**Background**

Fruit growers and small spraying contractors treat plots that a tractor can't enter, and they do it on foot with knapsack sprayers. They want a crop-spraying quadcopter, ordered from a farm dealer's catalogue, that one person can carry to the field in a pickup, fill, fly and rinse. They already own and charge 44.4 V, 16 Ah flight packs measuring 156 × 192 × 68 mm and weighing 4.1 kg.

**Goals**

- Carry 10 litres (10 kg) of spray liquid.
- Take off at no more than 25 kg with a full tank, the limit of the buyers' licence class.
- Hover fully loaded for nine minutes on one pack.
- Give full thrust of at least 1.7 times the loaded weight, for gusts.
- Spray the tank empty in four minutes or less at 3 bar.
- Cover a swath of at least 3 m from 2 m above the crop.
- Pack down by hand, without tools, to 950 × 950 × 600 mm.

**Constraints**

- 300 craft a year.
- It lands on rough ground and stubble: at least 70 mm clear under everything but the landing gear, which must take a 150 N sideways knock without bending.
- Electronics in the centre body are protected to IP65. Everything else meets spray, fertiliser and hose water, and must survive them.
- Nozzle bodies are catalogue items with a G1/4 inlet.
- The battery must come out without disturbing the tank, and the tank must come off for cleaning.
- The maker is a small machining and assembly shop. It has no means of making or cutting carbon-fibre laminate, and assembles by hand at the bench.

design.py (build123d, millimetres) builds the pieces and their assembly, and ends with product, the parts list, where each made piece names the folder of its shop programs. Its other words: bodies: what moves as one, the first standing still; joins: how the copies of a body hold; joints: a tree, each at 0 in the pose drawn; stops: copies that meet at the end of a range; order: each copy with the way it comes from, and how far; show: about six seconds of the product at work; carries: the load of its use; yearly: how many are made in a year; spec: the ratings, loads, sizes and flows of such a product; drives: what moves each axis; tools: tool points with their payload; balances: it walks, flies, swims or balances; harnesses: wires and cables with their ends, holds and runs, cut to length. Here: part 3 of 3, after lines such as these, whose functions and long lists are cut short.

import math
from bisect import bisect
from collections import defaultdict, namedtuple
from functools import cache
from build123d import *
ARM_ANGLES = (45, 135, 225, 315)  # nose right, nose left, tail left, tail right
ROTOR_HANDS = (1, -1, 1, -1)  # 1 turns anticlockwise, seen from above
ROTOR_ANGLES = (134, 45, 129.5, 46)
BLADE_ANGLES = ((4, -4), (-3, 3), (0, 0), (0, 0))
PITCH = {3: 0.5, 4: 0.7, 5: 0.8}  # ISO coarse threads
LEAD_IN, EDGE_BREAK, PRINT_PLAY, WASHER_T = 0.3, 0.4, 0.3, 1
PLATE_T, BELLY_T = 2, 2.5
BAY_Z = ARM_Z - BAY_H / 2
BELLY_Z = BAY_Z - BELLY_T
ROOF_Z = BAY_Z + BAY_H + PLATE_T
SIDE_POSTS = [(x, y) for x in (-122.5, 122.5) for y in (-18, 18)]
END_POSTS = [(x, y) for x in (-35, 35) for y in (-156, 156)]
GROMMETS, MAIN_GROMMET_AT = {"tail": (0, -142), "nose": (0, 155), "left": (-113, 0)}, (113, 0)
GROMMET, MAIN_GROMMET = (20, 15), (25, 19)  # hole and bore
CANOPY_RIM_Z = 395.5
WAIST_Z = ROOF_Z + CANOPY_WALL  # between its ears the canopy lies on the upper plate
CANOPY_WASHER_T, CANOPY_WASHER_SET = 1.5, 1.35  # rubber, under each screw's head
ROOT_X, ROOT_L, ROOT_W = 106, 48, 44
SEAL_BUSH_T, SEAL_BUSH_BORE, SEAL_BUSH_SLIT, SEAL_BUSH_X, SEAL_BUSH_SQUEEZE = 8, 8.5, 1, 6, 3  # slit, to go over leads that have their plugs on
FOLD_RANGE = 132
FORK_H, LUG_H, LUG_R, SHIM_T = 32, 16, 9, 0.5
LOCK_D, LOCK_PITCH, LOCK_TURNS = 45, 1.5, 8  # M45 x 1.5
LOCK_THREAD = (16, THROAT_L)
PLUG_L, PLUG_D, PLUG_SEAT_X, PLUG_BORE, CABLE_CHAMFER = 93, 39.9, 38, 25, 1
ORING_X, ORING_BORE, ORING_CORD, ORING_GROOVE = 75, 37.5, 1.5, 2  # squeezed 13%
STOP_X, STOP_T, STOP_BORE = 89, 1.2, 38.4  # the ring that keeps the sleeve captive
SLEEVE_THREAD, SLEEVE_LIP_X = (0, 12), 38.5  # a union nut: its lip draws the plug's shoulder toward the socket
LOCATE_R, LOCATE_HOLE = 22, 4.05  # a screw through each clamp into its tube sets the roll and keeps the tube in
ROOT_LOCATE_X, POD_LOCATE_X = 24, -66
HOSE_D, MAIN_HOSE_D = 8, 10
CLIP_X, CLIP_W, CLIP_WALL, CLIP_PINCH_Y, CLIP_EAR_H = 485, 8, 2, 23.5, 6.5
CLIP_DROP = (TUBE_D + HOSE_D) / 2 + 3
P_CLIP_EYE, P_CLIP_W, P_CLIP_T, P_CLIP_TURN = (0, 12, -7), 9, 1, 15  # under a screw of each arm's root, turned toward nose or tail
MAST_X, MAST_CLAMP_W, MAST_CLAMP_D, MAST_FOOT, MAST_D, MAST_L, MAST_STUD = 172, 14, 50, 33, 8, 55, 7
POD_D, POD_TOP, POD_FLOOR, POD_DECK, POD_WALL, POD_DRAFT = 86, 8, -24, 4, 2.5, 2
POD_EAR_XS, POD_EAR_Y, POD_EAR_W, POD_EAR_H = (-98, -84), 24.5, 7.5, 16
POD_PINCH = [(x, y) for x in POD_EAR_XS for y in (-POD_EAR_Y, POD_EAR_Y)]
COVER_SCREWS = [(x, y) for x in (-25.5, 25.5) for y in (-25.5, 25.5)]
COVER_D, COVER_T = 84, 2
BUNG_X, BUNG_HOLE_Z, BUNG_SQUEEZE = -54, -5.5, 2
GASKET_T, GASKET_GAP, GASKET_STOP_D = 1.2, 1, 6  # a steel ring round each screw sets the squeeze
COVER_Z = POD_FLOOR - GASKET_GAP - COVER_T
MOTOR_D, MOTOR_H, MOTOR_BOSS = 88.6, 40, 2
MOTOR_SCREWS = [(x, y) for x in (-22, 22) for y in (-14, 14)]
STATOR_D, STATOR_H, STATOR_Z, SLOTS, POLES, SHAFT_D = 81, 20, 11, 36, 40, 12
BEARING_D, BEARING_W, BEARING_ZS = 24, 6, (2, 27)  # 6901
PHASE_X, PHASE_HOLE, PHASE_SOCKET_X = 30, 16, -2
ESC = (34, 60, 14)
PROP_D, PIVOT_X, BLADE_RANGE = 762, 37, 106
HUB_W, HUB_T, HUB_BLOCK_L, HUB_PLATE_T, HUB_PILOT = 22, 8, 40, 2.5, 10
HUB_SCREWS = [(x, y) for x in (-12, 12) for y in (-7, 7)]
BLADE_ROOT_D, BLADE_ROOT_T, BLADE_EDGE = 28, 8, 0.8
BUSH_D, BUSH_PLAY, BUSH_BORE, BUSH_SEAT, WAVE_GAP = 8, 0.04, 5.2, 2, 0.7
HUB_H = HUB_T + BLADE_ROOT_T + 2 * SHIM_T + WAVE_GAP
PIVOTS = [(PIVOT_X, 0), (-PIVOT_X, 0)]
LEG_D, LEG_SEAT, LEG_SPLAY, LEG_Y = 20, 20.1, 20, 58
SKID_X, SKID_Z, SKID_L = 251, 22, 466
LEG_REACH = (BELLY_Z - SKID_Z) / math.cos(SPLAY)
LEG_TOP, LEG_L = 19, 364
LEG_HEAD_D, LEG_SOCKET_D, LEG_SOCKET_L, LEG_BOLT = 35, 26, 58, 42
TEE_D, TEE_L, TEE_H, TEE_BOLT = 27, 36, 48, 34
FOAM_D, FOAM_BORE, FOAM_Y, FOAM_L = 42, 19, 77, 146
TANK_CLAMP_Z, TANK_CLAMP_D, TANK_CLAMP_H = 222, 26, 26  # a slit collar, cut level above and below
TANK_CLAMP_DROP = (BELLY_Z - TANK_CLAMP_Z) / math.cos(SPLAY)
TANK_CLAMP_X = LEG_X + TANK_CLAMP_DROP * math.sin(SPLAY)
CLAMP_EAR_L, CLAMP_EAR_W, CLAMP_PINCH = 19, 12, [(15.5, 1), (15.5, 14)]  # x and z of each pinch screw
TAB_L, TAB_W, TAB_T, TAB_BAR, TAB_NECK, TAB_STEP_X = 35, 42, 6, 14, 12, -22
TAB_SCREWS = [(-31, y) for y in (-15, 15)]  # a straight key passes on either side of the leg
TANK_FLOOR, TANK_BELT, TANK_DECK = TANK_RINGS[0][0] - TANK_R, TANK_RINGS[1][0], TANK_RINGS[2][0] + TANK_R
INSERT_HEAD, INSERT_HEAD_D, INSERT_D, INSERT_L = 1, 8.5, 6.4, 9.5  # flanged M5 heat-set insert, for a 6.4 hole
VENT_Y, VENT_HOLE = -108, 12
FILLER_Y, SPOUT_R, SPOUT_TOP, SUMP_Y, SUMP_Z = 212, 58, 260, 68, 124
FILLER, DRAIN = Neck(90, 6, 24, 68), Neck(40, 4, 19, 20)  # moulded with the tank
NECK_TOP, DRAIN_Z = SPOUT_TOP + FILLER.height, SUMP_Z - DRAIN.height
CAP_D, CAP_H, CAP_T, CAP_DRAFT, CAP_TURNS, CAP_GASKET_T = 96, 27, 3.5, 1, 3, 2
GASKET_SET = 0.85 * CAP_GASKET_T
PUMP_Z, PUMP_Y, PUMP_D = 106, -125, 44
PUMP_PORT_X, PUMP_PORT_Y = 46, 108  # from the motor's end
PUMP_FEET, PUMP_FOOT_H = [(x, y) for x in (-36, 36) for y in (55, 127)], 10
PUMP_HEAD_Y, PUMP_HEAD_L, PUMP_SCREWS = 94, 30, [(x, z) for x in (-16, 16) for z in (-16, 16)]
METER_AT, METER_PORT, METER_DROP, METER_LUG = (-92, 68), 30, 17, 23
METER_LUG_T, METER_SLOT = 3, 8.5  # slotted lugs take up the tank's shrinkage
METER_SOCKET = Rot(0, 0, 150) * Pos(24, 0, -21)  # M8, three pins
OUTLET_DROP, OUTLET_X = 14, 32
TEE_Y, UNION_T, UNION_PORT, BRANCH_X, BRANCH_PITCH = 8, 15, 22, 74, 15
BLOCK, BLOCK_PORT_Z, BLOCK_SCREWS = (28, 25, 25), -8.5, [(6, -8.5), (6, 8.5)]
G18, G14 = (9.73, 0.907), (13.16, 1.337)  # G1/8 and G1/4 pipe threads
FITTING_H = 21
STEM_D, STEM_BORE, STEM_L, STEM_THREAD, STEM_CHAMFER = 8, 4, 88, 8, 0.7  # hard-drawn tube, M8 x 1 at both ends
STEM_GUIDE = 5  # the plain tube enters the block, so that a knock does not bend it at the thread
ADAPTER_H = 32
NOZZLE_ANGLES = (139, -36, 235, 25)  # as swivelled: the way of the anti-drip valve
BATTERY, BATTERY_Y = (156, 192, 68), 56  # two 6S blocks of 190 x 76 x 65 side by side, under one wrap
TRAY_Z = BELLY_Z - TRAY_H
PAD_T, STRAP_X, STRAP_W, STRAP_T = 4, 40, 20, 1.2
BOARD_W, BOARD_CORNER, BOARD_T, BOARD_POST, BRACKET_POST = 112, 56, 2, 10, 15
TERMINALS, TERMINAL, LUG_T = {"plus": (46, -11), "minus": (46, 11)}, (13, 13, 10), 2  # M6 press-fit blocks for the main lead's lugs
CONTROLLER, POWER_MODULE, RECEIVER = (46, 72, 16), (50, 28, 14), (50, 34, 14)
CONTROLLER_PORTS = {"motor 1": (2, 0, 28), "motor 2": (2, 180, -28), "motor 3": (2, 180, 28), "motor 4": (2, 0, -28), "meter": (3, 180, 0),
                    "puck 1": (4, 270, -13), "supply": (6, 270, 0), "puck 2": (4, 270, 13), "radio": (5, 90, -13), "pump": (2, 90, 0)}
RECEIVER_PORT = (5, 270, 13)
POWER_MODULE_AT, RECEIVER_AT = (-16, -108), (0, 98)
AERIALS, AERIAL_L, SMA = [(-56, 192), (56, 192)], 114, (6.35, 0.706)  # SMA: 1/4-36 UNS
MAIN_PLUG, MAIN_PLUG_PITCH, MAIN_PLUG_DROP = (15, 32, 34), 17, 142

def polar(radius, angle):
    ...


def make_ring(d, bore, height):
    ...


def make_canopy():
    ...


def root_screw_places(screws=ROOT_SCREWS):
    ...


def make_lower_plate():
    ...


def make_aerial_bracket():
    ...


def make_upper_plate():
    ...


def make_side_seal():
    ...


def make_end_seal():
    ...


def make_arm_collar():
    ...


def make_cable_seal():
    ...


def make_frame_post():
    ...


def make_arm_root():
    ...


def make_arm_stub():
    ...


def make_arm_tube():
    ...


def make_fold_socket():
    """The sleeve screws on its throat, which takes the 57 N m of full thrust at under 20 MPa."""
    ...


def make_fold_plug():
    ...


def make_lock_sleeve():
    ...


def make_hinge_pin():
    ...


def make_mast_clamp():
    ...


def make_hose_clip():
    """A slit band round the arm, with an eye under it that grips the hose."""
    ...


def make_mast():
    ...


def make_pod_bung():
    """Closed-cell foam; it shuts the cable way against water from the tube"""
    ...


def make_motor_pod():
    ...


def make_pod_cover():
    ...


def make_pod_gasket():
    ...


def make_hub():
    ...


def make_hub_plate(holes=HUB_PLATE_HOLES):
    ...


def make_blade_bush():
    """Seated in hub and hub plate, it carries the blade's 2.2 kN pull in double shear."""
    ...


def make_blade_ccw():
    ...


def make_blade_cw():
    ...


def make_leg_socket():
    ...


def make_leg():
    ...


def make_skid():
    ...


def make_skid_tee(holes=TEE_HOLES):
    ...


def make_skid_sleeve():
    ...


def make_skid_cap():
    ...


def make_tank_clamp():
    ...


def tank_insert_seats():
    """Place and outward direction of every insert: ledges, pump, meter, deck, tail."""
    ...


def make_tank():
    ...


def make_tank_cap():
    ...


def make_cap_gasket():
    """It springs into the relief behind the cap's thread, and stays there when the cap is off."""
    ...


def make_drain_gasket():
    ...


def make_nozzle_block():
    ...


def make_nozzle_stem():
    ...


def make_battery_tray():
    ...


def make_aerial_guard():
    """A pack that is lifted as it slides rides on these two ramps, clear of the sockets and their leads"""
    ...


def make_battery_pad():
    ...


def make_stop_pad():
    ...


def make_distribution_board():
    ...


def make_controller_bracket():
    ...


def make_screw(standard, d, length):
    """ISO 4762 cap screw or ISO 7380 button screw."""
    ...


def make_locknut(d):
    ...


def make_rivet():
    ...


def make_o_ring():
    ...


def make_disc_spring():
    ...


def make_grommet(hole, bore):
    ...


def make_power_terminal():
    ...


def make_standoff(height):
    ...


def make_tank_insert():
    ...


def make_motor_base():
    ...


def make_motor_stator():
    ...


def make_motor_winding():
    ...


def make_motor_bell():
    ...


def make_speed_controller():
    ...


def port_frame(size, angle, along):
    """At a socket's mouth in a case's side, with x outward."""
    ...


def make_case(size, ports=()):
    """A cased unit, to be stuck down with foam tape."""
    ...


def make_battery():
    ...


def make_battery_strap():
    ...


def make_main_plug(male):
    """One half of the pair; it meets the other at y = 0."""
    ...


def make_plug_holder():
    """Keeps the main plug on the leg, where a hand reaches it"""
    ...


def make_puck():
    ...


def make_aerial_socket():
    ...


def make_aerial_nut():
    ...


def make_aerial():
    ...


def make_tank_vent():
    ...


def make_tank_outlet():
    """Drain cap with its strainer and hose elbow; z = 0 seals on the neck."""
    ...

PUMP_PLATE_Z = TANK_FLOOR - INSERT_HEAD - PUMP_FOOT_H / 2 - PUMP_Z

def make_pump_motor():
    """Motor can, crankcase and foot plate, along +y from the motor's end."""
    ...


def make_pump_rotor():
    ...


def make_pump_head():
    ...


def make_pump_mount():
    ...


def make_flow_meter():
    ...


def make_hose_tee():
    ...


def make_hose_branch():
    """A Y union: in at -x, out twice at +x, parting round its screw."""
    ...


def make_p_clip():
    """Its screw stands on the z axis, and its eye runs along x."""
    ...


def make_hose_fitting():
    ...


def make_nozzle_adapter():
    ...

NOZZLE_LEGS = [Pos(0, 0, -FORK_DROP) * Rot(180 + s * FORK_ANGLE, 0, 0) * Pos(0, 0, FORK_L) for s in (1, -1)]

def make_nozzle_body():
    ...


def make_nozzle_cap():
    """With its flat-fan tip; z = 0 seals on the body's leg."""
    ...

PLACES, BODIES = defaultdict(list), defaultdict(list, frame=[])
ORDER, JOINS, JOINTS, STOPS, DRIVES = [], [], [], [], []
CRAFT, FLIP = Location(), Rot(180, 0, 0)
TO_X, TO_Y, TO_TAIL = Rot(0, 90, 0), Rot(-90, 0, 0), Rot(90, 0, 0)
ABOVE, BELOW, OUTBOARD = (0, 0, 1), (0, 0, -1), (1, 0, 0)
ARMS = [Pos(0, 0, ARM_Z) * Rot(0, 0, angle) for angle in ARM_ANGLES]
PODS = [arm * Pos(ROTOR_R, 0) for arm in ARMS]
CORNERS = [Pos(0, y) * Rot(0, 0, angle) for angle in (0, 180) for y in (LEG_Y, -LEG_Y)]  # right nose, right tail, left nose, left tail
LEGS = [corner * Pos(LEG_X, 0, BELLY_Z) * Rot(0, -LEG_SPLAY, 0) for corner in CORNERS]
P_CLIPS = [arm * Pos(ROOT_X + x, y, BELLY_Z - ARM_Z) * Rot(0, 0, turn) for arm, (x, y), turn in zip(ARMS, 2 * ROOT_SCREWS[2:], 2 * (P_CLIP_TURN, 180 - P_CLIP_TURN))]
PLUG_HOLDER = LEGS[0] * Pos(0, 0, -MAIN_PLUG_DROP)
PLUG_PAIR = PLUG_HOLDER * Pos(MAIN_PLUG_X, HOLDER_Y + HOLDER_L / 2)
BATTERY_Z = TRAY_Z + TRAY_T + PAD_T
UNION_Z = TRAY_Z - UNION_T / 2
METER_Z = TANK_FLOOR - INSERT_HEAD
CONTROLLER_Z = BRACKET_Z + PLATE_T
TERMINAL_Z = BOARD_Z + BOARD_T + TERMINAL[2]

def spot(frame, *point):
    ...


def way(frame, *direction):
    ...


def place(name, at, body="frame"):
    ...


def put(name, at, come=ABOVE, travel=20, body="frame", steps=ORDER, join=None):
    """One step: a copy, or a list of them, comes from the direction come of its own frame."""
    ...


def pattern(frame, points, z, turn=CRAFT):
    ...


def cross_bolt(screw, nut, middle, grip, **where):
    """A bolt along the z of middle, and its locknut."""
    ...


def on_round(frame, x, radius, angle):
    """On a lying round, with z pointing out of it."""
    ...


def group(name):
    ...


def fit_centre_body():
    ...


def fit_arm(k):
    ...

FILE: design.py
def stowed(k):
    """Before an arm folds, its sleeve is run back and both blades are laid along the tube."""
    across = (ARM_ANGLES[k] + 104 - ROTOR_ANGLES[k] + 180) % 360 - 180
    return {f"lock {k + 1}": 360 * LOCK_TURNS, f"rotor {k + 1}": across, f"blade {k + 1}a": 88 - BLADE_ANGLES[k][0], f"blade {k + 1}b": -88 - BLADE_ANGLES[k][1]}


def fit_drive(k):
    """Pod, motor and controller are built on the bench with their plugs on, and are changed as one."""
    pod, n = PODS[k], k + 1
    steps, outer, foot = group(f"drive {n}"), f"arm {n}", pod * Pos(0, 0, POD_TOP)
    case = put("Motor pod", pod, body=outer, steps=steps, join=(f"Arm tube-{n}", "clamp"))
    base, stator, winding = [place(name, foot, outer) for name in ("Motor base", "Motor stator", "Motor winding")]
    bearings = [place("Motor bearing", foot * Pos(0, 0, z), outer) for z in BEARING_ZS]
    bell = place("Motor bell", rotor_frame(k), f"rotor {n}")
    steps.append({"put": [base, stator, winding, *bearings, bell], "from": ABOVE, "travel": 30})  # its closed foot covers the phase hole
    put("Motor screw", pattern(pod, MOTOR_SCREWS, POD_TOP - POD_DECK, FLIP), travel=40, body=outer, steps=steps)
    put("Speed controller", pod * Pos(0, 0, POD_TOP - POD_DECK), BELOW, 35, outer, steps, (case, "glue"))  # thermal adhesive: the pod is its heat sink
    put("Pod bung", pod * Pos(BUNG_X, 0) * Plane.YZ.location, BELOW, 60, outer, steps, (case, "press"))
    ORDER.append({"put": [f"@drive {n}"], "from": way(pod, *OUTBOARD), "travel": 55})
    put("Locating screw", on_round(pod, POD_LOCATE_X, LOCATE_R, 270), travel=10, body=outer)
    put("Pod screw", pattern(pod, POD_PINCH, POD_EAR_H / 2), body=outer)
    put("Cable seal", ARMS[k] * Pos(ROOT_X + SEAL_BUSH_X, 0) * Plane.YZ.location, BELOW, 16, join=(f"Arm stub-{n}", "press"))
    JOINTS.append({"name": f"rotor {n}", "type": "hinge", "on": outer, "moves": f"rotor {n}", "at": spot(foot, 0, 0, MOTOR_H / 2), "axis": ABOVE})
    DRIVES.append({"joint": f"rotor {n}", "by": [stator, bell], "rated": 2.8, "peak": 5.5, "speed": 4200 * 6})  # 0.095 N m an amp: 30 and 58 A


def rotor_frame(k):
    return PODS[k] * Pos(0, 0, POD_TOP) * Rot(0, 0, ROTOR_ANGLES[k] - ARM_ANGLES[k])


def fit_nozzle_drop(k):
    pod, outer = PODS[k], f"arm {k + 1}"
    steps, under = group(f"cover {k + 1}"), pod * Pos(0, 0, COVER_Z)
    put("Pod cover", under, body=outer, steps=steps)
    put("Nozzle block", under, BELOW, body=outer, steps=steps)
    put("Post screw", pattern(under, BLOCK_SCREWS, COVER_T), body=outer, steps=steps)
    put("Hose fitting", under * Pos(-BLOCK[0] / 2, 0, BLOCK_PORT_Z) * Rot(0, -90, 0) * Rot(0, 0, 30), body=outer, steps=steps)
    put("Pod gasket", under * Pos(0, 0, COVER_T), body=outer, steps=steps)
    put("Gasket stop", pattern(under, COVER_SCREWS, COVER_T), body=outer, steps=steps)
    ORDER.append({"put": [f"@cover {k + 1}"], "from": BELOW, "travel": 20})
    put("Cover screw", pattern(under, COVER_SCREWS, 0, FLIP), body=outer)
    stem = under * Pos(0, 0, STEM_GUIDE + STEM_THREAD - BLOCK[2] - STEM_L)
    nozzle = stem * Pos(0, 0, STEM_THREAD - ADAPTER_H) * Rot(0, 0, NOZZLE_ANGLES[k] - ARM_ANGLES[k])
    for name, at in (("Nozzle stem", stem), ("Nozzle adapter", nozzle), ("Nozzle body", nozzle)):
        put(name, at, BELOW, body=outer)
    for leg in NOZZLE_LEGS:
        put("Nozzle cap", nozzle * leg, body=outer)


def fit_tank():
    steps = group("cap")
    cap = put("Tank cap", Pos(0, FILLER_Y, NECK_TOP + GASKET_SET + CAP_T - CAP_H), body="filler cap", steps=steps)
    gasket = put("Cap gasket", Pos(0, FILLER_Y, NECK_TOP + GASKET_SET - CAP_GASKET_T), BELOW, 25, "filler cap", steps, (cap, "press"))
    steps, pump, meter = group("tank"), Pos(0, PUMP_Y, PUMP_Z), Pos(*METER_AT, METER_Z)
    tank = put("Tank", CRAFT, steps=steps)
    for at, out in tank_insert_seats():  # each is pressed in hot, down to its flange
        put("Tank insert", Plane(at, z_dir=out).location, steps=steps, join=(tank, "press"))
    put("Tank vent", Pos(0, VENT_Y, TANK_DECK), steps=steps, join=(tank, "snap"))
    put("Drain gasket", Pos(0, SUMP_Y, DRAIN_Z - CAP_GASKET_T), BELOW, steps=steps)
    put("Tank outlet", Pos(0, SUMP_Y, DRAIN_Z - GASKET_SET), BELOW, 35, steps=steps)
    steps[-1].update(lead=DRAIN.pitch, at=(0, SUMP_Y, DRAIN_Z))
    steps.append({"put": ["@cap"], "from": ABOVE, "travel": 25, "lead": FILLER.pitch, "at": (0, FILLER_Y, NECK_TOP)})
    motor, head, rotor = place("Pump motor", pump), place("Pump head", pump), place("Pump rotor", pump, "pump rotor")
    mounts = [place("Pump mount", at) for at in pattern(pump, PUMP_FEET, PUMP_PLATE_Z)]
    steps.append({"put": [motor, head, rotor, *mounts], "from": BELOW, "travel": 30})
    put("Pump screw", [pump * Pos(x, PUMP_HEAD_Y + PUMP_HEAD_L, z) * TO_Y for x, z in PUMP_SCREWS], travel=36, steps=steps)
    put("Washer", pattern(pump, PUMP_FEET, PUMP_PLATE_Z - PUMP_FOOT_H / 2, FLIP), steps=steps)
    put("Tank screw", pattern(pump, PUMP_FEET, PUMP_PLATE_Z - PUMP_FOOT_H / 2 - WASHER_T, FLIP), travel=22, steps=steps)
    put("Flow meter", meter, BELOW, steps=steps)
    for name, z in (("Washer", METER_LUG_T), ("Meter screw", METER_LUG_T + WASHER_T)):
        put(name, pattern(meter, [(METER_LUG, 0), (-METER_LUG, 0)], -z, FLIP), steps=steps)
    JOINTS.append({"name": "filler cap", "type": "screw", "on": "frame", "moves": "filler cap", "at": (0, FILLER_Y, NECK_TOP - FILLER.height / 2), "axis": ABOVE,
                   "pitch": FILLER.pitch, "range": [0, 360 * CAP_TURNS], "holds_by": [gasket, tank], "comes_out": True})
    JOINTS.append({"name": "pump", "type": "hinge", "on": "frame", "moves": "pump rotor", "at": spot(pump, 0, 40), "axis": (0, 1, 0)})
    DRIVES.append({"joint": "pump", "by": [motor, rotor], "rated": 0.09, "peak": 0.3, "speed": 4500 * 6})  # 42 W at the shaft


def fit_landing_gear():
    """The tank comes last, between the legs and up to its clamps; eight screws, two plugs and one hose free it again."""
    for k, leg in enumerate(LEGS):
        tube = put("Leg", leg * Pos(0, 0, -LEG_TOP), BELOW, 45)
        cross_bolt("Leg bolt", "Locknut M4", leg * Pos(0, 0, -LEG_BOLT) * (TO_TAIL if k % 2 else TO_Y), LEG_SOCKET_D)
        if k == 0:
            holder = put("Plug holder", PLUG_HOLDER, BELOW, 270, join=(tube, "glue"))
        clamp = leg * Pos(0, 0, -TANK_CLAMP_DROP)
        put("Tank clamp", clamp, BELOW, 230, join=(tube, "clamp"))
        put("Clamp bolt", [clamp * Pos(x, CLAMP_EAR_W / 2, z) * TO_Y for x, z in CLAMP_PINCH])
    for k, leg in enumerate(LEGS):
        put("Skid tee", leg * Pos(0, 0, -LEG_REACH), BELOW, 40)
        cross_bolt("Leg bolt", "Locknut M4", leg * Pos(0, 0, TEE_BOLT - LEG_REACH) * (TO_TAIL if k % 2 else TO_Y), LEG_SOCKET_D)
    for angle in (0, 180):
        middle = Rot(0, 0, angle) * Pos(SKID_X, 0, SKID_Z) * Rot(0, -LEG_SPLAY, 0)
        skid = put("Skid", middle, (0, 1, 0), 320)
        for side, outward in ((1, TO_Y), (-1, TO_TAIL)):
            cross_bolt("Leg bolt", "Locknut M4", middle * Pos(0, side * LEG_Y) * TO_X, TEE_D)
            put("Skid sleeve", middle * outward * Pos(0, 0, FOAM_Y), travel=170, join=(skid, "press"))
            put("Skid cap", middle * outward * Pos(0, 0, FOAM_Y + FOAM_L), join=(skid, "press"))
    ORDER.append({"put": ["@tank"], "path": [[0, 0, -45], [0, 420, 0]]})
    for name, z in (("Washer", TAB_T), ("Ledge screw", TAB_T + WASHER_T)):
        put(name, [at for corner in CORNERS for at in pattern(corner * Pos(TANK_CLAMP_X, 0), TAB_SCREWS, TANK_CLAMP_Z + z)])
    put("Main plug", PLUG_PAIR * Rot(0, 0, 180), (0, 1, 0), 40, join=(holder, "glue"))


def close_body():
    """Upper plate and canopy slide in from the nose, under the pucks; the aerials unscrew by hand to let them pass."""
    put("Terminal screw", pattern(CRAFT, TERMINALS.values(), TERMINAL_Z + LUG_T))
    ORDER.append({"put": [place("Upper plate", Pos(0, 0, ROOF_Z - PLATE_T))], "path": [[0, 0, 30], [0, 350, 0]]})
    put("Plate screw", pattern(CRAFT, root_screw_places(), ROOF_Z))
    put("Post screw", pattern(CRAFT, END_POSTS, ROOF_Z))
    ORDER.append({"put": [place("Canopy", Pos(0, 0, CANOPY_RIM_Z))], "path": [[0, 0, ROOF_Z + 0.3 - CANOPY_RIM_Z], [0, 12, 0], [0, 0, 2.3], [0, 380, 0]]})
    put("Canopy washer", pattern(CRAFT, SIDE_POSTS, WAIST_Z))
    put("Canopy screw", pattern(CRAFT, SIDE_POSTS, WAIST_Z + CANOPY_WASHER_SET))
    put("Aerial", pattern(CRAFT, AERIALS, BELLY_Z + 2.5))


def fit_propeller(k):
    hub, rotor = rotor_frame(k) * Pos(0, 0, MOTOR_H), f"rotor {k + 1}"
    put("Hub", hub, body=rotor)
    put("Blade bush", pattern(hub, PIVOTS, HUB_T - BUSH_SEAT), body=rotor)
    for letter, turn, lag in zip("ab", (0, 180), BLADE_ANGLES[k]):
        pivot, name = hub * Rot(0, 0, turn) * Pos(PIVOT_X, 0, HUB_T), f"blade {k + 1}{letter}"
        put("Blade shim", pivot, body=rotor)
        blade = put("Blade CCW" if ROTOR_HANDS[k] > 0 else "Blade CW", pivot * Pos(0, 0, SHIM_T + BLADE_ROOT_T / 2) * Rot(0, 0, lag), body=name)
        shim = put("Blade shim", pivot * Pos(0, 0, SHIM_T + BLADE_ROOT_T), body=rotor)
        put("Wave washer", pivot * Pos(0, 0, 2 * SHIM_T + BLADE_ROOT_T), body=rotor)
        JOINTS.append({"name": name, "type": "hinge", "on": rotor, "moves": name, "at": spot(pivot, 0, 0, 4), "axis": ABOVE, "range": [-BLADE_RANGE - lag, BLADE_RANGE - lag], "holds_by": [shim, blade]})
    put("Hub plate", hub * Pos(0, 0, HUB_H), body=rotor)
    put("Hub screw", pattern(hub, HUB_SCREWS, HUB_H + HUB_PLATE_T), travel=28, body=rotor)
    put("Blade screw", pattern(hub, PIVOTS, HUB_H + HUB_PLATE_T), travel=25, body=rotor)


def fit_battery():
    battery = put("Battery", Pos(0, BATTERY_Y, BATTERY_Z), (0, 1, 0), 260)
    for x in (STRAP_X, -STRAP_X):
        strap = place("Battery strap", Pos(x, BATTERY_Y, TRAY_Z))
        ORDER.append({"put": [strap], "in_place": "threaded"})
        JOINS.append([strap, battery, "tie"])  # closed by hook and loop round battery and tray
    put("Battery plug", PLUG_PAIR, (0, 1, 0), join=("Main plug-1", "press"))  # held by its sprung contacts and pulled by hand


fit_centre_body()
for fit in (fit_arm, fit_drive, fit_nozzle_drop):
    for index in range(len(ARMS)):
        fit(index)
fit_tank()
fit_landing_gear()
close_body()
for index in range(len(ARMS)):
    fit_propeller(index)
fit_battery()


# ======== Wiring and hoses
# 44.4 V: battery with its protection board > anti-spark plug (pulling it cuts everything) > AWG4 silicone > bolted lugs on the distribution board, J1 and J9.
#   Hover with a full tank takes 3.25 kW, 77 A at 42 V; all four drives at their rating take 100 A, and 256 A for the seconds of full thrust.
#   J2 to J5, 19 A each in hover, 25 A rated, 64 A peak: XT90 > AWG12 silicone (38 A) inside each arm > speed controller > three AWG12 phases, 30 A > motor.
#   Motors and controllers are all alike: phases V and W are crossed on the two clockwise drives.
#   The drives have no fuses, since one that opened would drop the craft: each controller limits its own current. No brakes or encoders.
#   On all XT plugs pin 1 is minus and pin 2 plus, as moulded on their housings.
#   J6, 1.7 A behind F1 and Q1: pump. Q1 pulses its supply down to 36 V on average, and D1 carries its current between the pulses.
#   J7, 0.4 A behind F2: power module.
# 5 V, 3 A: power module > two contacts a pole > flight controller > both pucks, receiver and flow meter; together they take 1.1 A.
# The flight controller sends a pulse to each speed controller and to Q1's gate driver (J8); disarming by radio stops them all.
#   The speed controllers' inputs are opto-isolated, so that no drive current returns through the signal grounds.
VOLTS, DRIVE_AMPS, PHASE_AMPS, PUMP_AMPS, MODULE_AMPS, AVIONICS_AMPS = 44.4, 25, 30, 1.7, 0.4, 1.1
MAIN_AMPS = math.ceil(len(ARMS) * DRIVE_AMPS + PUMP_AMPS + MODULE_AMPS)
XT_PINS = (2, 1)  # plus, minus
PHASE_SOCKETS = {1: (1, 2, 3), -1: (1, 3, 2)}  # of U, V and W, by the rotor's hand
SUPPLY_PINS, SENSE_PIN = [(1, 5), (2, 6)], 4  # Pixhawk power socket, JST GH 6: plus and minus twice, and the battery's voltage
CAN_NETS = ("+5V", "CAN_H", "CAN_L", "SGND")  # DroneCAN socket, JST GH 4

M8_PINS = (1, 3, 4)  # three-pole M8 socket, IEC 61076-2-104: plus, minus, signal
CORE_COLOURS = {"+5V": "red", "SGND": "black", "CAN_H": "white", "CAN_L": "yellow", "FLOW": "white"}
OPEN_BODY = "Main plug-1"  # the last step before the upper plate
PORT_Z = CONTROLLER_Z + CONTROLLER[2] / 2
FORWARD, AFT = (0, 1, 0), (0, -1, 0)


def end(on, by, frame, at, out, row=None):
    return {"on": on, "by": by, "at": spot(frame, *at), "out": way(frame, *out), **({"row": way(frame, *row)} if row else {})}


def tie(on, frame, at, along):
    return {"tie": on, "at": spot(frame, *at), "along": way(frame, *along)}


def pad(on, frame, at, along):
    """A self-adhesive mount."""
    return {"by": "tape", "on": on, "at": spot(frame, *at), "along": way(frame, *along)}


def port(name):
    pins, *where = CONTROLLER_PORTS[name]
    mouth = Pos(0, 0, CONTROLLER_Z) * port_frame(CONTROLLER, *where)
    return {**end("Flight controller-1", f"JST GH {pins}", mouth, (0, 0, 0), OUTBOARD, FORWARD), "keyed": "labelled sleeves"}


def potted(name, d, angle, along=ABOVE):
    (x, y), (u, v) = GROMMETS[name], polar((GROMMET[1] - d) / 2 - 0.1, angle)
    return {"by": "glue", "on": f"Grommet-{list(GROMMETS).index(name) + 1}", "at": spot(CRAFT, x + u, y + v, BAY_Z), "along": along}


def cores(nets, amps=0.1, pins=(1, 2, 3, 4)):
    """From those pins of a sensor to the flight controller's, in their order."""
    return [[net, str(pin), str(n), CORE_COLOURS[net], amps] for n, (net, pin) in enumerate(zip(nets, pins), 1)]


def pair(a, b, size, amps, nets=("+BAT", "GND"), pins=(1, 2)):
    return [[net, f"{a}.{pin}", f"{b}.{pin}", f"{size} silicone {colour}", amps] for pin, net, colour in zip(pins, nets, ("red", "black"))]


def hose(name, d, a, b, via, holds=None, after=OPEN_BODY):
    return {"name": name, "after": after, "ends": {"a": a, "b": b}, "holds": holds or {}, "runs": [["a", *via, "b"]],
            "cables": [{"kind": f"clear PU hose {d}x{d - 3}", "colour": "clear", "d": d, "from": "a", "to": "b"}]}


def arm_harnesses(k):
    arm, pod, n = ARMS[k], PODS[k], k + 1
    esc, esc_z = f"Speed controller-{n}", POD_TOP - POD_DECK - ESC[2]
    coil = [spot(arm, 150 + 33 * i, *polar(7 if i == 6 else 10, 90 * i)) for i in range(15)]  # the fold's slack lies along the tubes' walls, and springs back there
    return [
        {"name": f"Arm {n}", "after": f"@drive {n}",
         "ends": {"board": {"board": "Distribution board-1", "ref": f"J{n + 1}", "keyed": "all four carry the same supply"}, "fc": port(f"motor {n}"),
                  "esc": end(esc, "lead", pod, (-ESC[0] / 2, 0, BUNG_HOLE_Z), (-1, 0, 0), FORWARD)},
         "holds": {"seal": {"by": f"Cable seal-{n}", "at": spot(arm, ROOT_X + SEAL_BUSH_X + SEAL_BUSH_T / 2, 0), "along": way(arm, *OUTBOARD), "after": f"Cable seal-{n}"},
                   "bung": {"by": f"Pod bung-{n}", "at": spot(pod, BUNG_X + SEAL_BUSH_T / 2, 0, BUNG_HOLE_Z), "along": way(arm, *OUTBOARD)}},
         "runs": [["board", 32, "seal"], ["fc", 88, "seal"], {"via": ["seal", 610, *coil, "bung"], "cover": "braid"}, ["bung", 33.5, "esc"]],
         "wires": [*pair("board", "esc", "AWG12", DRIVE_AMPS, pins=XT_PINS),
                   [f"MOTOR{n}", "fc.1", "esc.3", "AWG26 silicone white", 0.01], ["SGND", "fc.2", "esc.4", "AWG26 silicone black", 0.01]]},
        {"name": f"Phases {n}", "after": esc,
         "ends": {"motor": end(f"Motor base-{n}", "lead", pod, (PHASE_X, 0, POD_TOP), BELOW, FORWARD),
                  "esc": {**end(esc, "bullet", pod, (PHASE_SOCKET_X, 0, esc_z - 5), OUTBOARD, FORWARD), "pitch": 7, "mm2": 4, "amps": 70}},
         "runs": [["motor", 35, "esc"]],
         "wires": [[f"{phase}{n}", f"motor.{pin}", f"esc.{socket}", f"AWG12 silicone {colour}", PHASE_AMPS]
                   for pin, (phase, colour, socket) in enumerate(zip("UVW", ("blue", "yellow", "orange"), PHASE_SOCKETS[ROTOR_HANDS[k]]), 1)]},
        nozzle_hose(k)]


def nozzle_hose(k):
    """Up from its union to the arm's root, across the fold in a shallow bow, and through the arm's clip to the pod."""
    arm, n = ARMS[k], k + 1
    sx, sy = [math.copysign(1, v) for v in polar(1, ARM_ANGLES[k])]
    return hose(f"Nozzle hose {n}", HOSE_D, end(f"Hose branch-{1 if sx > 0 else 2}", "fitting", CRAFT, (sx * (BRANCH_X + UNION_PORT), TEE_Y + sy * BRANCH_PITCH / 2, UNION_Z), (sx, 0, 0)),
                end(f"Hose fitting-{n}", "fitting", PODS[k], (-BLOCK[0] / 2 - FITTING_H, 0, COVER_Z + BLOCK_PORT_Z), (-1, 0, 0)),
                [172 if sy > 0 else 180, (sx * 122, sy * 30, 312), (sx * 106, sy * 58, 345), (sx * 97, sy * 80, 378), "root",
                 352, spot(arm, 290, sx * sy * 38, -38), "clip", 177.5, spot(arm, 570, sx * 10, -25)],
                {"root": {"by": f"P-clip-{n}", "at": spot(P_CLIPS[k], *P_CLIP_EYE), "along": way(P_CLIPS[k], sx * sy, 0, 0)},
                 "clip": {"by": f"Hose clip-{n}", "at": spot(arm, CLIP_X, 0, -CLIP_DROP), "along": way(arm, *OUTBOARD)}})


def puck_harness(n, side):
    """Down the mast, in a loop under the canopy's edge, and in at the tail grommet."""
    mast = ARMS[n + 1] * Pos(MAST_X, 0, MAST_FOOT)
    return {"name": f"Puck {n}", "after": OPEN_BODY,
            "ends": {"puck": end(f"Satellite puck-{n}", "lead", mast, (0, side * 6.2, MAST_L), BELOW), "fc": port(f"puck {n}")},
            "holds": {"tie": tie(f"Mast-{n}", mast, (0, side * 6, 25), BELOW), "pad": pad(f"Mast clamp-{n}", mast, (0, side * (MAST_CLAMP_D / 2 + 1.8), -MAST_FOOT), BELOW),
                      "under": pad(f"Mast clamp-{n}", mast, (0, 0, -MAST_FOOT - MAST_CLAMP_D / 2 - 1.8), (0, -side, 0)), "seal": potted("tail", 3.4, 270 + side * 45)},
            "runs": [["puck", 30, "tie", 65, "pad", 44, "under", 175, (side * 92, -146, 378), (side * 62, -150, 354), (side * 22, -148, 360), "seal", 130,
                      (side * 6, -128, 426), (side * 12, -85, PORT_Z), "fc"]],
            "cables": [{"kind": "4x0.08 black cable", "d": 3.4, "from": "puck", "to": "fc", "cores": cores(CAN_NETS)}]}


def aerial_harness(n, side):
    """Close under the bracket, clear of the battery as it slides out."""
    (x, y), (rx, ry) = AERIALS[n - 1], RECEIVER_AT
    return {"name": f"Aerial {n}", "after": OPEN_BODY,
            "ends": {"socket": end(f"Aerial socket-{n}", "lead", CRAFT, (x - side * 3, y, BELLY_Z - 5.4), (-side, 0, 0)),
                     "radio": {**end("Receiver-1", "U.FL", CRAFT, (rx + side * 10, ry, BAY_Z + RECEIVER[2]), ABOVE), "exit": FORWARD, "keyed": "either aerial fits either socket"}},
            "holds": {"pad": pad("Aerial bracket-1", CRAFT, (side * 6, 175, BELLY_Z - PLATE_T - 1.2), AFT), "seal": potted("nose", 1.2, 270 + side * 20)},
            "runs": [["socket", 58, (side * 20, 190, 390), "pad", 33, (side * 3, 158, 390.5), "seal", 65, (side * 7, 136, 414), "radio"]],
            "cables": [{"kind": "coax", "d": 1.13, "from": "socket", "to": "radio"}]}


def plug_end(copy, side):
    return {**end(copy, "solder", PLUG_PAIR, (0, side * MAIN_PLUG[1], 0), (0, side, 0), ABOVE), "pitch": MAIN_PLUG_PITCH}


PUMP_FRAME, METER_FRAME, MODULE_FRAME = Pos(0, PUMP_Y, PUMP_Z), Pos(*METER_AT, METER_Z - METER_DROP), Pos(*POWER_MODULE_AT, BAY_Z)
PUMP_PLUG_AT = (74, -72, TANK_FLOOR - 7)
HARNESSES = [
    *[harness for k in range(len(ARMS)) for harness in arm_harnesses(k)],
    *[harness(n, side) for harness in (puck_harness, aerial_harness) for n, side in ((1, -1), (2, 1))],
    {"name": "Main lead", "after": OPEN_BODY,
     "ends": {"plug": plug_end("Main plug-1", -1),
              **{name: end(f"Power terminal-{n}", "ring M6", CRAFT, (*at, TERMINAL_Z), OUTBOARD, ABOVE) for n, (name, at) in enumerate(TERMINALS.items(), 1)}},
     "holds": {"seal": {"by": "glue", "on": "Main grommet-1", "at": [MAIN_GROMMET_AT[0] + 1.7, MAIN_GROMMET_AT[1], BAY_Z], "along": ABOVE}},
     "runs": [{"via": ["plug", 200, (176, -36, 290), (135, -14, 345), "seal"], "cover": "braid"}, *[["seal", 77, name] for name in TERMINALS]],
     "wires": [["+BAT", "plug.1", "plus.1", "AWG4 silicone red", MAIN_AMPS], ["GND", "plug.2", "minus.1", "AWG4 silicone black", MAIN_AMPS]]},
    {"name": "Battery lead",
     "ends": {"pack": end("Battery-1", "lead", CRAFT, (64, BATTERY_Y + BATTERY[1] / 2, BATTERY_Z + 20), FORWARD, ABOVE), "plug": plug_end("Battery plug-1", 1)},
     "runs": [{"via": ["pack", 260, (98, 196, 322), (150, 165, 292), (180, 105, 272), "plug"], "cover": "braid"}],
     "wires": pair("pack", "plug", "AWG4", MAIN_AMPS)},
    {"name": "Pump tail", "after": OPEN_BODY,
     "ends": {"pump": end("Pump motor-1", "lead", PUMP_FRAME, (5, 0, 8), AFT, ABOVE), "plug": {**end("Tank-1", "Superseal 2", CRAFT, PUMP_PLUG_AT, AFT, OUTBOARD), "mates": "Pump lead.plug"}},
     "runs": [{"via": ["pump", 125, (22, -143, 114), (55, -138, 114), (72, -110, 124), "plug"], "cover": "twisted"}],
     "wires": pair("pump", "plug", "AWG20", PUMP_AMPS, ("PUMP+", "PUMP-"), XT_PINS)},
    {"name": "Pump lead", "after": OPEN_BODY,
     "ends": {"plug": {**end("Tank-1", "Superseal 2", CRAFT, PUMP_PLUG_AT, FORWARD, OUTBOARD), "mates": "Pump tail.plug"},
              "board": {"board": "Distribution board-1", "ref": "J6", "keyed": "labelled sleeves"}},
     "holds": {"side": pad("Tank-1", CRAFT, (108, -34, TANK_FLOOR - 2), OUTBOARD),
               "low": tie("Leg-2", LEGS[1], (0, 12.3, -215), ABOVE), "high": tie("Leg-2", LEGS[1], (0, 12.3, -100), ABOVE),
               "belly": pad("Lower plate-1", CRAFT, (56, -74, BELLY_Z - 2.4), (-0.7, -0.7, 0)), "seal": potted("tail", 4.5, 90)},
     "runs": [{"via": ["plug", 50, "side", 140, (150, -37, 134), (190, -43, 158), "low"], "cover": "twisted"},
              {"via": ["low", 119, spot(LEGS[1], 7, 17, -175), "high"], "cover": "sleeve"},
              {"via": ["high", 142, (124, -42, 328), (102, -42, 358), (80, -53, 384), "belly", 100, (15, -120, 378), "seal", 90, (10, -122, 418), (16, -92, 416), "board"], "cover": "sleeve"}],
     "wires": pair("plug", "board", "AWG20", PUMP_AMPS, ("PUMP+", "PUMP-"), XT_PINS)},
    {"name": "Module supply", "after": OPEN_BODY,
     "ends": {"module": end("Power module-1", "lead", MODULE_FRAME, (0, POWER_MODULE[1] / 2, 9), FORWARD, OUTBOARD), "board": {"board": "Distribution board-1", "ref": "J7", "keyed": "labelled sleeves"}},
     "runs": [["module", 31, "board"]], "wires": pair("module", "board", "AWG22", MODULE_AMPS, ("AUX+", "GND"), XT_PINS)},
    {"name": "Controller supply", "after": OPEN_BODY,
     "ends": {"module": end("Power module-1", "lead", MODULE_FRAME, (14, 6, POWER_MODULE[2]), ABOVE, OUTBOARD), "fc": port("supply")},
     "runs": [["module", 80, "fc"]],
     "wires": [*[wire for pins in SUPPLY_PINS for wire in pair("module", "fc", "AWG26", AVIONICS_AMPS / len(SUPPLY_PINS), ("+5V", "SGND"), pins)],
               ["VOLTS", f"module.{SENSE_PIN}", f"fc.{SENSE_PIN}", "AWG26 silicone white", 0.01]]},
    {"name": "Radio link", "after": OPEN_BODY,
     "ends": {"radio": end("Receiver-1", "JST GH 5", Pos(*RECEIVER_AT, BAY_Z) * port_frame(RECEIVER, *RECEIVER_PORT[1:]), (0, 0, 0), OUTBOARD, FORWARD), "fc": port("radio")},
     "runs": [["radio", 55, "fc"]],
     "wires": [*pair("radio", "fc", "AWG28", 0.2, ("+5V", "SGND")),
               *[[net, f"radio.{pin}", f"fc.{pin}", f"AWG28 silicone {colour}", 0.01] for pin, net, colour in ((3, "SBUS", "white"), (4, "TX>RX", "yellow"), (5, "RX>TX", "green"))]]},
    {"name": "Pump command", "after": OPEN_BODY,
     "ends": {"fc": port("pump"), "board": {"board": "Distribution board-1", "ref": "J8"}},
     "runs": [["fc", 65, (0, 62, 433), (0, 73, 421), "board"]], "wires": pair("fc", "board", "AWG28", 0.01, ("PWM", "GND"))},
    {"name": "Meter lead", "after": OPEN_BODY,
     "ends": {"meter": end("Flow meter-1", "M8 3", Pos(*METER_AT, METER_Z) * METER_SOCKET, (0, 0, 0), OUTBOARD), "fc": port("meter")},
     "holds": {"low": tie("Leg-3", LEGS[2], (0, -11.7, -215), ABOVE), "high": tie("Leg-3", LEGS[2], (0, -11.7, -85), ABOVE), "seal": potted("left", 3, 270)},
     "runs": [["meter", 125, (-180, 95, 132), "low", 134, spot(LEGS[2], 7, -16, -175), "high", 150, (-116, 70, 336), (-106, 45, 348), (-110, 8, 366),
               "seal", 110, (-90, -3, 428), "fc"]],
     "cables": [{"kind": "3x0.08 black cable", "d": 3, "from": "meter", "to": "fc", "cores": cores(("+5V", "SGND", "FLOW"), 0.02, M8_PINS)}]},
    hose("Suction hose", MAIN_HOSE_D, end("Tank outlet-1", "fitting", CRAFT, (OUTLET_X, SUMP_Y, DRAIN_Z - GASKET_SET - OUTLET_DROP), OUTBOARD),
         end("Pump head-1", "fitting", PUMP_FRAME, (PUMP_PORT_X, PUMP_PORT_Y, 0), OUTBOARD), [160, (92, 26, 98)]),
    hose("Pressure hose", MAIN_HOSE_D, end("Pump head-1", "fitting", PUMP_FRAME, (-PUMP_PORT_X, PUMP_PORT_Y, 0), (-1, 0, 0)),
         end("Flow meter-1", "fitting", METER_FRAME, (0, -METER_PORT, 0), AFT), [87, (-80, -3, 114)]),
    hose("Riser hose", MAIN_HOSE_D, end("Flow meter-1", "fitting", METER_FRAME, (0, METER_PORT, 0), FORWARD), end("Hose tee-1", "fitting", CRAFT, (0, TEE_Y + UNION_PORT, UNION_Z), FORWARD),
         [290, (-92, 170, 145), (-90, 200, 210), "deck", 134], {"deck": pad("Tank-1", CRAFT, (-72, 128, TANK_DECK + MAIN_HOSE_D / 2 + 0.3), (0.4, -0.9, 0))}),
    *[hose(f"Cross hose {n}", MAIN_HOSE_D, end("Hose tee-1", "fitting", CRAFT, (side * UNION_PORT, TEE_Y, UNION_Z), (side, 0, 0)),
           end(f"Hose branch-{n}", "fitting", CRAFT, (side * (BRANCH_X - UNION_PORT), TEE_Y, UNION_Z), (-side, 0, 0)), [BRANCH_X - 2 * UNION_PORT], after=f"Hose branch-{n}")
      for n, side in ((1, 1), (2, -1))],
]


# ======== Parts list
SCREWS = {"Plate screw": ("ISO7380", 4, 10), "Tray screw": ("ISO7380", 4, 12), "Post screw": ("ISO7380", 3, 8), "Canopy screw": ("ISO7380", 3, 12), "Cover screw": ("ISO7380", 3, 10),
          "Clip screw": ("ISO7380", 3, 20), "Pinch screw": ("ISO4762", 4, 16), "Pod screw": ("ISO4762", 3, 16), "Motor screw": ("ISO4762", 4, 10), "Hub screw": ("ISO4762", 3, 25),
          "Blade screw": ("ISO7380", 5, 20), "Leg bolt": ("ISO7380", 4, 35), "Clamp bolt": ("ISO4762", 3, 12), "Tank screw": ("ISO4762", 5, 20), "Meter screw": ("ISO4762", 5, 12),
          "Pump screw": ("ISO4762", 3, 35), "Union screw": ("ISO7380", 3, 25), "Locating screw": ("ISO7380", 4, 6), "Ledge screw": ("ISO4762", 5, 16), "Terminal screw": ("ISO7380", 6, 8),
          "Hose clip screw": ("ISO7380", 3, 12)}


def copies(name, piece=None):
    piece = piece or make_screw(*SCREWS[name])
    return [at * piece for at in PLACES[name]]


def thread(male, d, pitch, start, end):
    return {"male": male, "d": d, "pitch": pitch, "from": start, "to": end}


def upright(male, d, pitch, z0, z1, points=((0, 0),)):
    return [thread(male, d, pitch, (x, y, z0), (x, y, z1)) for x, y in points]


def made(material, finish, *names, **more):
    return {name: {"folder": name.lower().replace(" ", "_"), "material": material, "finish": finish, **more} for name in names}


def bought(what, material, finish, grams, **more):
    return {"bought": what, "material": material, "finish": finish, "grams": grams, **more}


ALUMINIUM, ANODISED = "aluminium 6061-T6", "black anodised"
STAINLESS = {"material": "stainless steel 304", "finish": "stainless steel"}
MOTOR = "brushless outrunner motor 8120, 100 KV, 12S, 80 A, 15 kgf"
# The eight tips take 3.2 l/min at 3 bar; if they clog, the bypass opens at half the unions' 10 bar.
PUMP = "diaphragm pump with DC motor, 36 V 60 W, 5 l/min open, 3.4 l/min at 3.5 bar, internal bypass at 5 bar, on rubber mounts"
PIECES = {
    **made(ALUMINIUM, ANODISED, "Lower plate", "Upper plate", "Frame post", "Controller bracket", "Aerial bracket", "Arm root", "Arm stub", "Arm tube", "Fold plug", "Pod cover", "Hub", "Hub plate",
           "Leg socket", "Leg", "Skid", "Tank clamp", "Nozzle block"),
    **made(ALUMINIUM, ANODISED, "Fold socket", threads=[thread(True, LOCK_D, LOCK_PITCH, *[(x, 0, 0) for x in LOCK_THREAD])]),
    **made(ALUMINIUM, ANODISED, "Lock sleeve", threads=[thread(False, LOCK_D, LOCK_PITCH, *[(x, 0, 0) for x in SLEEVE_THREAD])]),
    **made(ALUMINIUM, ANODISED, "Mast", threads=upright(True, 5, 0.8, MAST_L, MAST_L + MAST_STUD)),
    **made("aluminium 5052-H32", ANODISED, "Battery tray"),
    **made("aluminium A380", "black paint", "Motor pod"),
    **made("stainless steel 303", "stainless steel", "Hinge pin", "Blade bush"),
    **made("stainless steel 304", "stainless steel", "Nozzle stem", threads=upright(True, STEM_D, 1, 0, STEM_THREAD) + upright(True, STEM_D, 1, STEM_L - STEM_THREAD, STEM_L)),
    **made("ASA", "#d8101c plastic", "Canopy"),
    **made("HDPE", "#e6e6e2 plastic", "Tank"),
    **made("HDPE", "#e8d820 plastic", "Tank cap"),
    **made("PA6-GF30", "#1b1b1b plastic", "Blade CCW", "Blade CW", "Skid tee"),
    **made("PA12", "black plastic", "Plug holder", "Mast clamp", "Aerial guard", "Hose clip"),
    **made("foam", "black foam", "Skid sleeve", "Side seal", "End seal", "Cable seal", "Pod bung", "Arm collar", "Battery pad", "Stop pad"),
    **made("rubber EPDM", "black rubber", "Skid cap", "Pod gasket"),
    **made("rubber FKM", "black rubber", "Cap gasket", "Drain gasket"),
    **made("FR4", "black", "Distribution board"),
    **{name: {"bought": f"{standard} M{d}x{length}", **STAINLESS} for name, (standard, d, length) in SCREWS.items()},
    **{f"Locknut M{d}": {"bought": f"ISO10511 M{d}", **STAINLESS} for d in PITCH},
    "Washer": {"bought": "ISO7089 M5", **STAINLESS},
    "Sleeve O-ring": {"bought": f"ORING {ORING_BORE}x{ORING_CORD}"},
    "Stop ring": bought("spiral retaining ring (circlip) for a 40 mm shaft", "spring steel", "blackened steel", 2.8, flexible=True),
    "Shim": bought("friction washer 6.2 x 18 x 0.5, phenolic laminate", "phenolic laminate", "black plastic", 0.15),
    "Disc spring": bought("disc spring DIN 2093 A, 12.5 x 6.2 x 0.7, 660 N", "stainless spring steel 301", "stainless steel", 0.5),
    "Rivet": bought("sealed blind rivet 3 x 8, closed end, aluminium", "aluminium AlMg3.5", "aluminium", 0.4, set=True),
    "Blade shim": bought("ptfe washer 8.2 x 16 x 0.5", "PTFE", "white plastic", 0.2),
    "Wave washer": bought("light wave spring washer 8.4 x 16 x 0.2, free height 1.7, 30 N/mm", "stainless spring steel 301", "stainless steel", 0.23, flexible=True),
    "Gasket stop": bought("shim ring 3 x 6 x 1, DIN 988", "stainless steel 304", "stainless steel", 0.2),
    "Canopy washer": bought("rubber sealing washer 3 x 7 x 1.5", "rubber EPDM", "black rubber", 0.06),
    "Grommet": bought("push-in rubber grommet for a 20 mm hole, 20 x 15, 2.5 mm panel", "rubber EPDM", "black rubber", 1.8),
    "Main grommet": bought("push-in rubber grommet for a 25 mm hole, 25 x 19, 2.5 mm panel", "rubber EPDM", "black rubber", 2.5),
    "Power terminal": bought("press-fit power element, M6 thread, 25 pins, 250 A", "brass", "tin", 13, threads=upright(False, 6, 1, TERMINAL[2], 1.5)),
    "Board post": bought("aluminium round spacer M3 x 10, threaded, outside 6", "aluminium", "aluminium", 0.6, threads=upright(False, 3, 0.5, 0, BOARD_POST)),
    "Bracket post": bought(f"nickel-plated pillar M3 x {BRACKET_POST} with 6 mm stud", "brass", "nickel", 3.3,
                           threads=upright(True, 3, 0.5, 0, -6) + upright(False, 3, 0.5, BRACKET_POST, BRACKET_POST - 7)),
    "Motor base": bought(MOTOR, "aluminium", ANODISED, 85, threads=upright(False, 4, 0.7, 0, 7, MOTOR_SCREWS)),
    "Motor stator": bought(MOTOR, "electrical steel", "steel", 190),
    "Motor winding": bought(MOTOR, "copper", "copper", 135),
    "Motor bearing": bought(MOTOR, "bearing steel", "steel", 11),
    "Motor bell": bought(MOTOR, "aluminium and steel", ANODISED, 220, threads=upright(False, 3, 0.5, MOTOR_H, MOTOR_H - 6, HUB_SCREWS)),
    "Speed controller": bought("field-oriented speed controller, potted, opto-isolated input, 12S 80 A", "epoxy and aluminium", "black plastic", 70),
    "Flight controller": bought("agricultural flight controller with gyroscopes, accelerometers and barometer, 5 V 3 W", "aluminium", "aluminium", 87),
    "Power module": bought("power module, 12S to 5 V 3 A, with voltage sense", "aluminium", "grey anodised", 41),
    "Receiver": bought("radio receiver and data link, 2.4 GHz, 5 V", "ABS", "black plastic", 25),
    "Satellite puck": bought("satellite receiver with compass, 5 V", "ASA", "white plastic", 45, threads=upright(False, 5, 0.8, 0, MAST_STUD + 1)),
    "Aerial": bought("rod aerial 2.4 GHz, SMA", "TPE", "black plastic", 9, threads=upright(False, *SMA, 0, 7)),
    "Aerial socket": bought("SMA bulkhead socket", "brass", "gold", 3, threads=upright(True, *SMA, 0, 10)),
    "Aerial nut": bought("SMA panel nut 1/4-36", "brass", "gold", 0.4, threads=upright(False, *SMA, 0, 2)),
    "Battery": bought("lithium polymer battery 12S 44.4 V 16 Ah 25C, shrink-wrapped, with protection board and thermistor", "lithium polymer cells", "black plastic", 4100),
    "Battery strap": bought("hook-and-loop battery strap 20 x 600", "fabric", "black fabric", 12),
    "Main plug": bought("anti-spark plug QS10, male, 180 A lasting, 300 A peak", "PA6", "#e0a030 plastic", 35),
    "Battery plug": bought("anti-spark plug QS10, female, 180 A lasting, 300 A peak", "PA6", "#e0a030 plastic", 35),
    "Tank insert": {"bought": "flanged knurled heat-set insert M5 x 9.5, stainless", **STAINLESS, "threads": upright(False, 5, 0.8, INSERT_HEAD, -INSERT_L)},
    "Tank vent": bought("push-in breather valve for a 12 mm hole", "rubber FKM", "black rubber", 4),
    "Tank outlet": bought("tank outlet cap 40 x 4 with 50 mesh strainer and 10 mm elbow", "PP", "black plastic", 24),
    "Pump motor": bought(PUMP, "steel", "black paint", 190, threads=[thread(False, 3, 0.5, (x, PUMP_HEAD_Y, z), (x, PUMP_HEAD_Y - 7, z)) for x, z in PUMP_SCREWS]),
    "Pump rotor": bought(PUMP, "steel and copper", "copper", 120),
    "Pump head": bought(PUMP, "PP", "black plastic", 75),
    "Pump mount": bought(PUMP, "rubber", "black rubber", 1.3),
    "Flow meter": bought("turbine flow meter, Hall sensor 5 V, 0.3 to 6 l/min, 10 mm hose", "acetal", "white plastic", 35),
    "Hose tee": bought("push-in tee, 10 mm hose, 10 bar", "PBT", "black plastic", 14),
    "Hose branch": bought("push-in Y union, 10 to 2 x 8 mm hose, 10 bar", "PBT", "black plastic", 16),
    "P-clip": bought("rubber-lined P-clip DIN 3016 for 8 mm, band 9, M4", "stainless steel 304", "stainless steel", 2.5),
    "Hose fitting": bought("push-in fitting G1/8, 8 mm tube, straight, 10 bar", "brass", "nickel", 16.7, threads=upright(True, *G18, 0, -6)),
    "Nozzle adapter": bought("pipe adapter M8 x 1 to G1/4", "stainless steel 304", "stainless steel", 36,
                             threads=upright(True, *G14, 0, -8) + upright(False, STEM_D, 1, ADAPTER_H, ADAPTER_H - STEM_THREAD - 1)),
    "Nozzle body": bought("twin swivel nozzle body G1/4 with anti-drip valve", "acetal", "black plastic", 45,
                          threads=upright(False, *G14, 0, -9) + [thread(True, 16, 1.5, spot(leg, 0, 0, 0), spot(leg, 0, 0, -8)) for leg in NOZZLE_LEGS]),
    "Nozzle cap": bought("nozzle cap with ceramic flat-fan tip 110-01, 0.4 l/min at 3 bar", "acetal", "#f0d818 plastic", 10, threads=upright(False, 16, 1.5, 0, -7)),
}
PIECES["Nozzle block"]["threads"] = upright(False, STEM_D, 1, STEM_GUIDE - BLOCK[2], STEM_GUIDE + STEM_THREAD + 1 - BLOCK[2])

if __name__ == "__main__":
    assembly = Compound(children=[
        *copies("Lower plate", make_lower_plate()),  # Lower plate
        *copies("Upper plate", make_upper_plate()),  # Upper plate
        *copies("Frame post", make_frame_post()),  # Frame post
        *copies("Canopy", make_canopy()),  # Canopy
        *copies("Grommet", make_grommet(*GROMMET)),  # Grommet
        *copies("Main grommet", make_grommet(*MAIN_GROMMET)),  # Main grommet
        *copies("Arm root", make_arm_root()),  # Arm root
        *copies("Arm stub", make_arm_stub()),  # Arm stub
        *copies("Fold socket", make_fold_socket()),  # Fold socket
        *copies("Rivet", make_rivet()),  # Rivet
        *copies("Fold plug", make_fold_plug()),  # Fold plug
        *copies("Hinge pin", make_hinge_pin()),  # Hinge pin
        *copies("Lock sleeve", make_lock_sleeve()),  # Lock sleeve
        *copies("Arm tube", make_arm_tube()),  # Arm tube
        *copies("Stop ring", make_ring(PLUG_D + 3, STOP_BORE, STOP_T)),  # Stop ring
        *copies("Aerial bracket", make_aerial_bracket()),  # Aerial bracket
        *copies("Motor pod", make_motor_pod()),  # Motor pod
        *copies("Pod gasket", make_pod_gasket()),  # Pod gasket
        *copies("Pod cover", make_pod_cover()),  # Pod cover
        *copies("Pod bung", make_pod_bung()),  # Pod bung
        *copies("Speed controller", make_speed_controller()),  # Speed controller
        *copies("Motor base", make_motor_base()),  # Motor base
        *copies("Motor stator", make_motor_stator()),  # Motor stator
        *copies("Motor winding", make_motor_winding()),  # Motor winding
        *copies("Motor bell", make_motor_bell()),  # Motor bell
        *copies("Hub", make_hub()),  # Hub
        *copies("Hub plate", make_hub_plate()),  # Hub plate
        *copies("Blade CCW", make_blade_ccw()),  # Blade CCW
        *copies("Blade CW", make_blade_cw()),  # Blade CW
        *copies("Blade bush", make_blade_bush()),  # Blade bush
        *copies("Blade shim", make_ring(16, 8.2, SHIM_T)),  # Blade shim
        *copies("Wave washer", make_ring(16, 8.4, WAVE_GAP)),  # Wave washer
        *copies("Gasket stop", make_ring(GASKET_STOP_D, 3.05, GASKET_GAP)),  # Gasket stop
        *copies("Arm collar", make_arm_collar()),  # Arm collar
        *copies("Leg socket", make_leg_socket()),  # Leg socket
        *copies("Leg", make_leg()),  # Leg
        *copies("Skid tee", make_skid_tee()),  # Skid tee
        *copies("Skid", make_skid()),  # Skid
        *copies("Skid sleeve", make_skid_sleeve()),  # Skid sleeve
        *copies("Skid cap", make_skid_cap()),  # Skid cap
        *copies("Tank", make_tank()),  # Tank
        *copies("Tank cap", make_tank_cap()),  # Tank cap
        *copies("Tank clamp", make_tank_clamp()),  # Tank clamp
        *copies("Tank insert", make_tank_insert()),  # Tank insert
        *copies("Tank vent", make_tank_vent()),  # Tank vent
        *copies("Tank outlet", make_tank_outlet()),  # Tank outlet
        *copies("Pump motor", make_pump_motor()),  # Pump motor
        *copies("Pump rotor", make_pump_rotor()),  # Pump rotor
        *copies("Pump head", make_pump_head()),  # Pump head
        *copies("Pump mount", make_pump_mount()),  # Pump mount
        *copies("Flow meter", make_flow_meter()),  # Flow meter
        *copies("Hose tee", make_hose_tee()),  # Hose tee
        *copies("Hose branch", make_hose_branch()),  # Hose branch
        *copies("Hose fitting", make_hose_fitting()),  # Hose fitting
        *copies("Hose clip", make_hose_clip()),  # Hose clip
        *copies("P-clip", make_p_clip()),  # P-clip
        *copies("Nozzle block", make_nozzle_block()),  # Nozzle block
        *copies("Nozzle stem", make_nozzle_stem()),  # Nozzle stem
        *copies("Nozzle adapter", make_nozzle_adapter()),  # Nozzle adapter
        *copies("Nozzle body", make_nozzle_body()),  # Nozzle body
        *copies("Nozzle cap", make_nozzle_cap()),  # Nozzle cap
        *copies("Battery tray", make_battery_tray()),  # Battery tray
        *copies("Battery pad", make_battery_pad()),  # Battery pad
        *copies("Stop pad", make_stop_pad()),  # Stop pad
        *copies("Battery", make_battery()),  # Battery
        *copies("Battery strap", make_battery_strap()),  # Battery strap
        *copies("Plug holder", make_plug_holder()),  # Plug holder
        *copies("Main plug", make_main_plug(True)),  # Main plug
        *copies("Battery plug", make_main_plug(False)),  # Battery plug
        *copies("Distribution board", make_distribution_board()),  # Distribution board
        *copies("Power terminal", make_power_terminal()),  # Power terminal
        *copies("Controller bracket", make_controller_bracket()),  # Controller bracket
        *copies("Mast clamp", make_mast_clamp()),  # Mast clamp
        *copies("Mast", make_mast()),  # Mast
        *copies("Aerial socket", make_aerial_socket()),  # Aerial socket
        *copies("Aerial nut", make_aerial_nut()),  # Aerial nut
        *copies("Aerial guard", make_aerial_guard()),  # Aerial guard
        *copies("Aerial", make_aerial()),  # Aerial
        *copies("Side seal", make_side_seal()),  # Side seal
        *copies("End seal", make_end_seal()),  # End seal
        *copies("Cable seal", make_cable_seal()),  # Cable seal
        *copies("Cap gasket", make_cap_gasket()),  # Cap gasket
        *copies("Drain gasket", make_drain_gasket()),  # Drain gasket
        *copies("Satellite puck", make_puck()),  # Satellite puck
        *copies("Flight controller", make_case(CONTROLLER, CONTROLLER_PORTS.values())),  # Flight controller
        *copies("Power module", make_case(POWER_MODULE)),  # Power module
        *copies("Receiver", make_case(RECEIVER, [RECEIVER_PORT])),  # Receiver
        *copies("Motor bearing", make_ring(BEARING_D, SHAFT_D + 0.04, BEARING_W)),  # Motor bearing
        *copies("Sleeve O-ring", make_o_ring()),  # Sleeve O-ring
        *copies("Shim", make_ring(2 * LUG_R, 6.2, SHIM_T)),  # Shim
        *copies("Disc spring", make_disc_spring()),  # Disc spring
        *copies("Washer", make_ring(10, 5.3, 1)),  # Washer
        *copies("Canopy washer", make_ring(7, 3, CANOPY_WASHER_T)),  # Canopy washer
        *copies("Board post", make_ring(6, 3, BOARD_POST)),  # Board post
        *copies("Bracket post", make_standoff(BRACKET_POST)),  # Bracket post
        *copies("Locknut M3", make_locknut(3)),  # Locknut M3
        *copies("Locknut M4", make_locknut(4)),  # Locknut M4
        *copies("Locknut M5", make_locknut(5)),  # Locknut M5
        *copies("Plate screw"),  # Plate screw
        *copies("Post screw"),  # Post screw
        *copies("Tray screw"),  # Tray screw
        *copies("Canopy screw"),  # Canopy screw
        *copies("Blade screw"),  # Blade screw
        *copies("Cover screw"),  # Cover screw
        *copies("Clip screw"),  # Clip screw
        *copies("Hose clip screw"),  # Hose clip screw
        *copies("Union screw"),  # Union screw
        *copies("Pinch screw"),  # Pinch screw
        *copies("Pod screw"),  # Pod screw
        *copies("Motor screw"),  # Motor screw
        *copies("Hub screw"),  # Hub screw
        *copies("Leg bolt"),  # Leg bolt
        *copies("Clamp bolt"),  # Clamp bolt
        *copies("Tank screw"),  # Tank screw
        *copies("Pump screw"),  # Pump screw
        *copies("Meter screw"),  # Meter screw
        *copies("Locating screw"),  # Locating screw
        *copies("Ledge screw"),  # Ledge screw
        *copies("Terminal screw"),  # Terminal screw
    ])

STOWED = {joint: value for k in range(len(ARMS)) for joint, value in stowed(k).items()}
FOLDS = [f"fold {k + 1}" for k in range(len(ARMS))]
THRUST = 150  # newtons, each rotor at full power

product = {
    "name": "Ten-litre crop-spraying quadcopter",
    "yearly": 300,
    "pieces": PIECES,
    "bodies": BODIES,
    "joins": JOINS,
    "joints": JOINTS,
    "stops": STOPS,
    "drives": DRIVES,
    "harnesses": HARNESSES,
    "order": ORDER,
    "balances": True,
    "tools": [{"on": "Tank-1", "at": [0, 0, TANK_BELT], "payload_kg": 10}],
    "carries": [{"on": ["Tank-1"], "newtons": 100}],
    "show": [{"move": {"pump": 2160, **{f"rotor {k + 1}": 1440 * hand for k, hand in enumerate(ROTOR_HANDS)}}, "seconds": 3, "steady": True},
             {"move": {**STOWED, **{f"rotor {k + 1}": 1440 * hand + STOWED[f"rotor {k + 1}"] for k, hand in enumerate(ROTOR_HANDS)}}, "seconds": 1.5},
             {"move": dict.fromkeys(FOLDS, FOLD_RANGE), "seconds": 1.5},
             {"move": dict.fromkeys(FOLDS, 0), "seconds": 1.5}],
    "spec": {"grams": 15000,  # the class's 25 kg at take-off, less 10 kg of liquid
             "flows": [{"of": "water", "bar": 3, "bore": 0.9, "in": spot(PLACES["Hose fitting"][0], 0, 0, FITTING_H - 2), "out": spot(PLACES["Nozzle cap"][0], 0, 0, 13)},
                       {"of": "water", "bar": 0, "bore": 0.9, "in": [0, FILLER_Y, NECK_TOP - 5], "out": spot(PLACES["Tank outlet"][0], OUTLET_X - 2, 0, -OUTLET_DROP)}],
             "volts": VOLTS, "watts": 3250, "run_hours": 0.15,
             "ip": 65,  # the centre body and the potted units only: pods and motors drain, and each arm tube is plugged at both ends
             "loads": [{"on": "Motor pod-1", "newtons": THRUST, "way": ABOVE, "at": spot(PODS[0], 0, 0, POD_TOP)},  # the four arms are alike
                       {"on": "Skid-1", "newtons": 150, "way": OUTBOARD, "at": [SKID_X, 0, SKID_Z]}]},
}
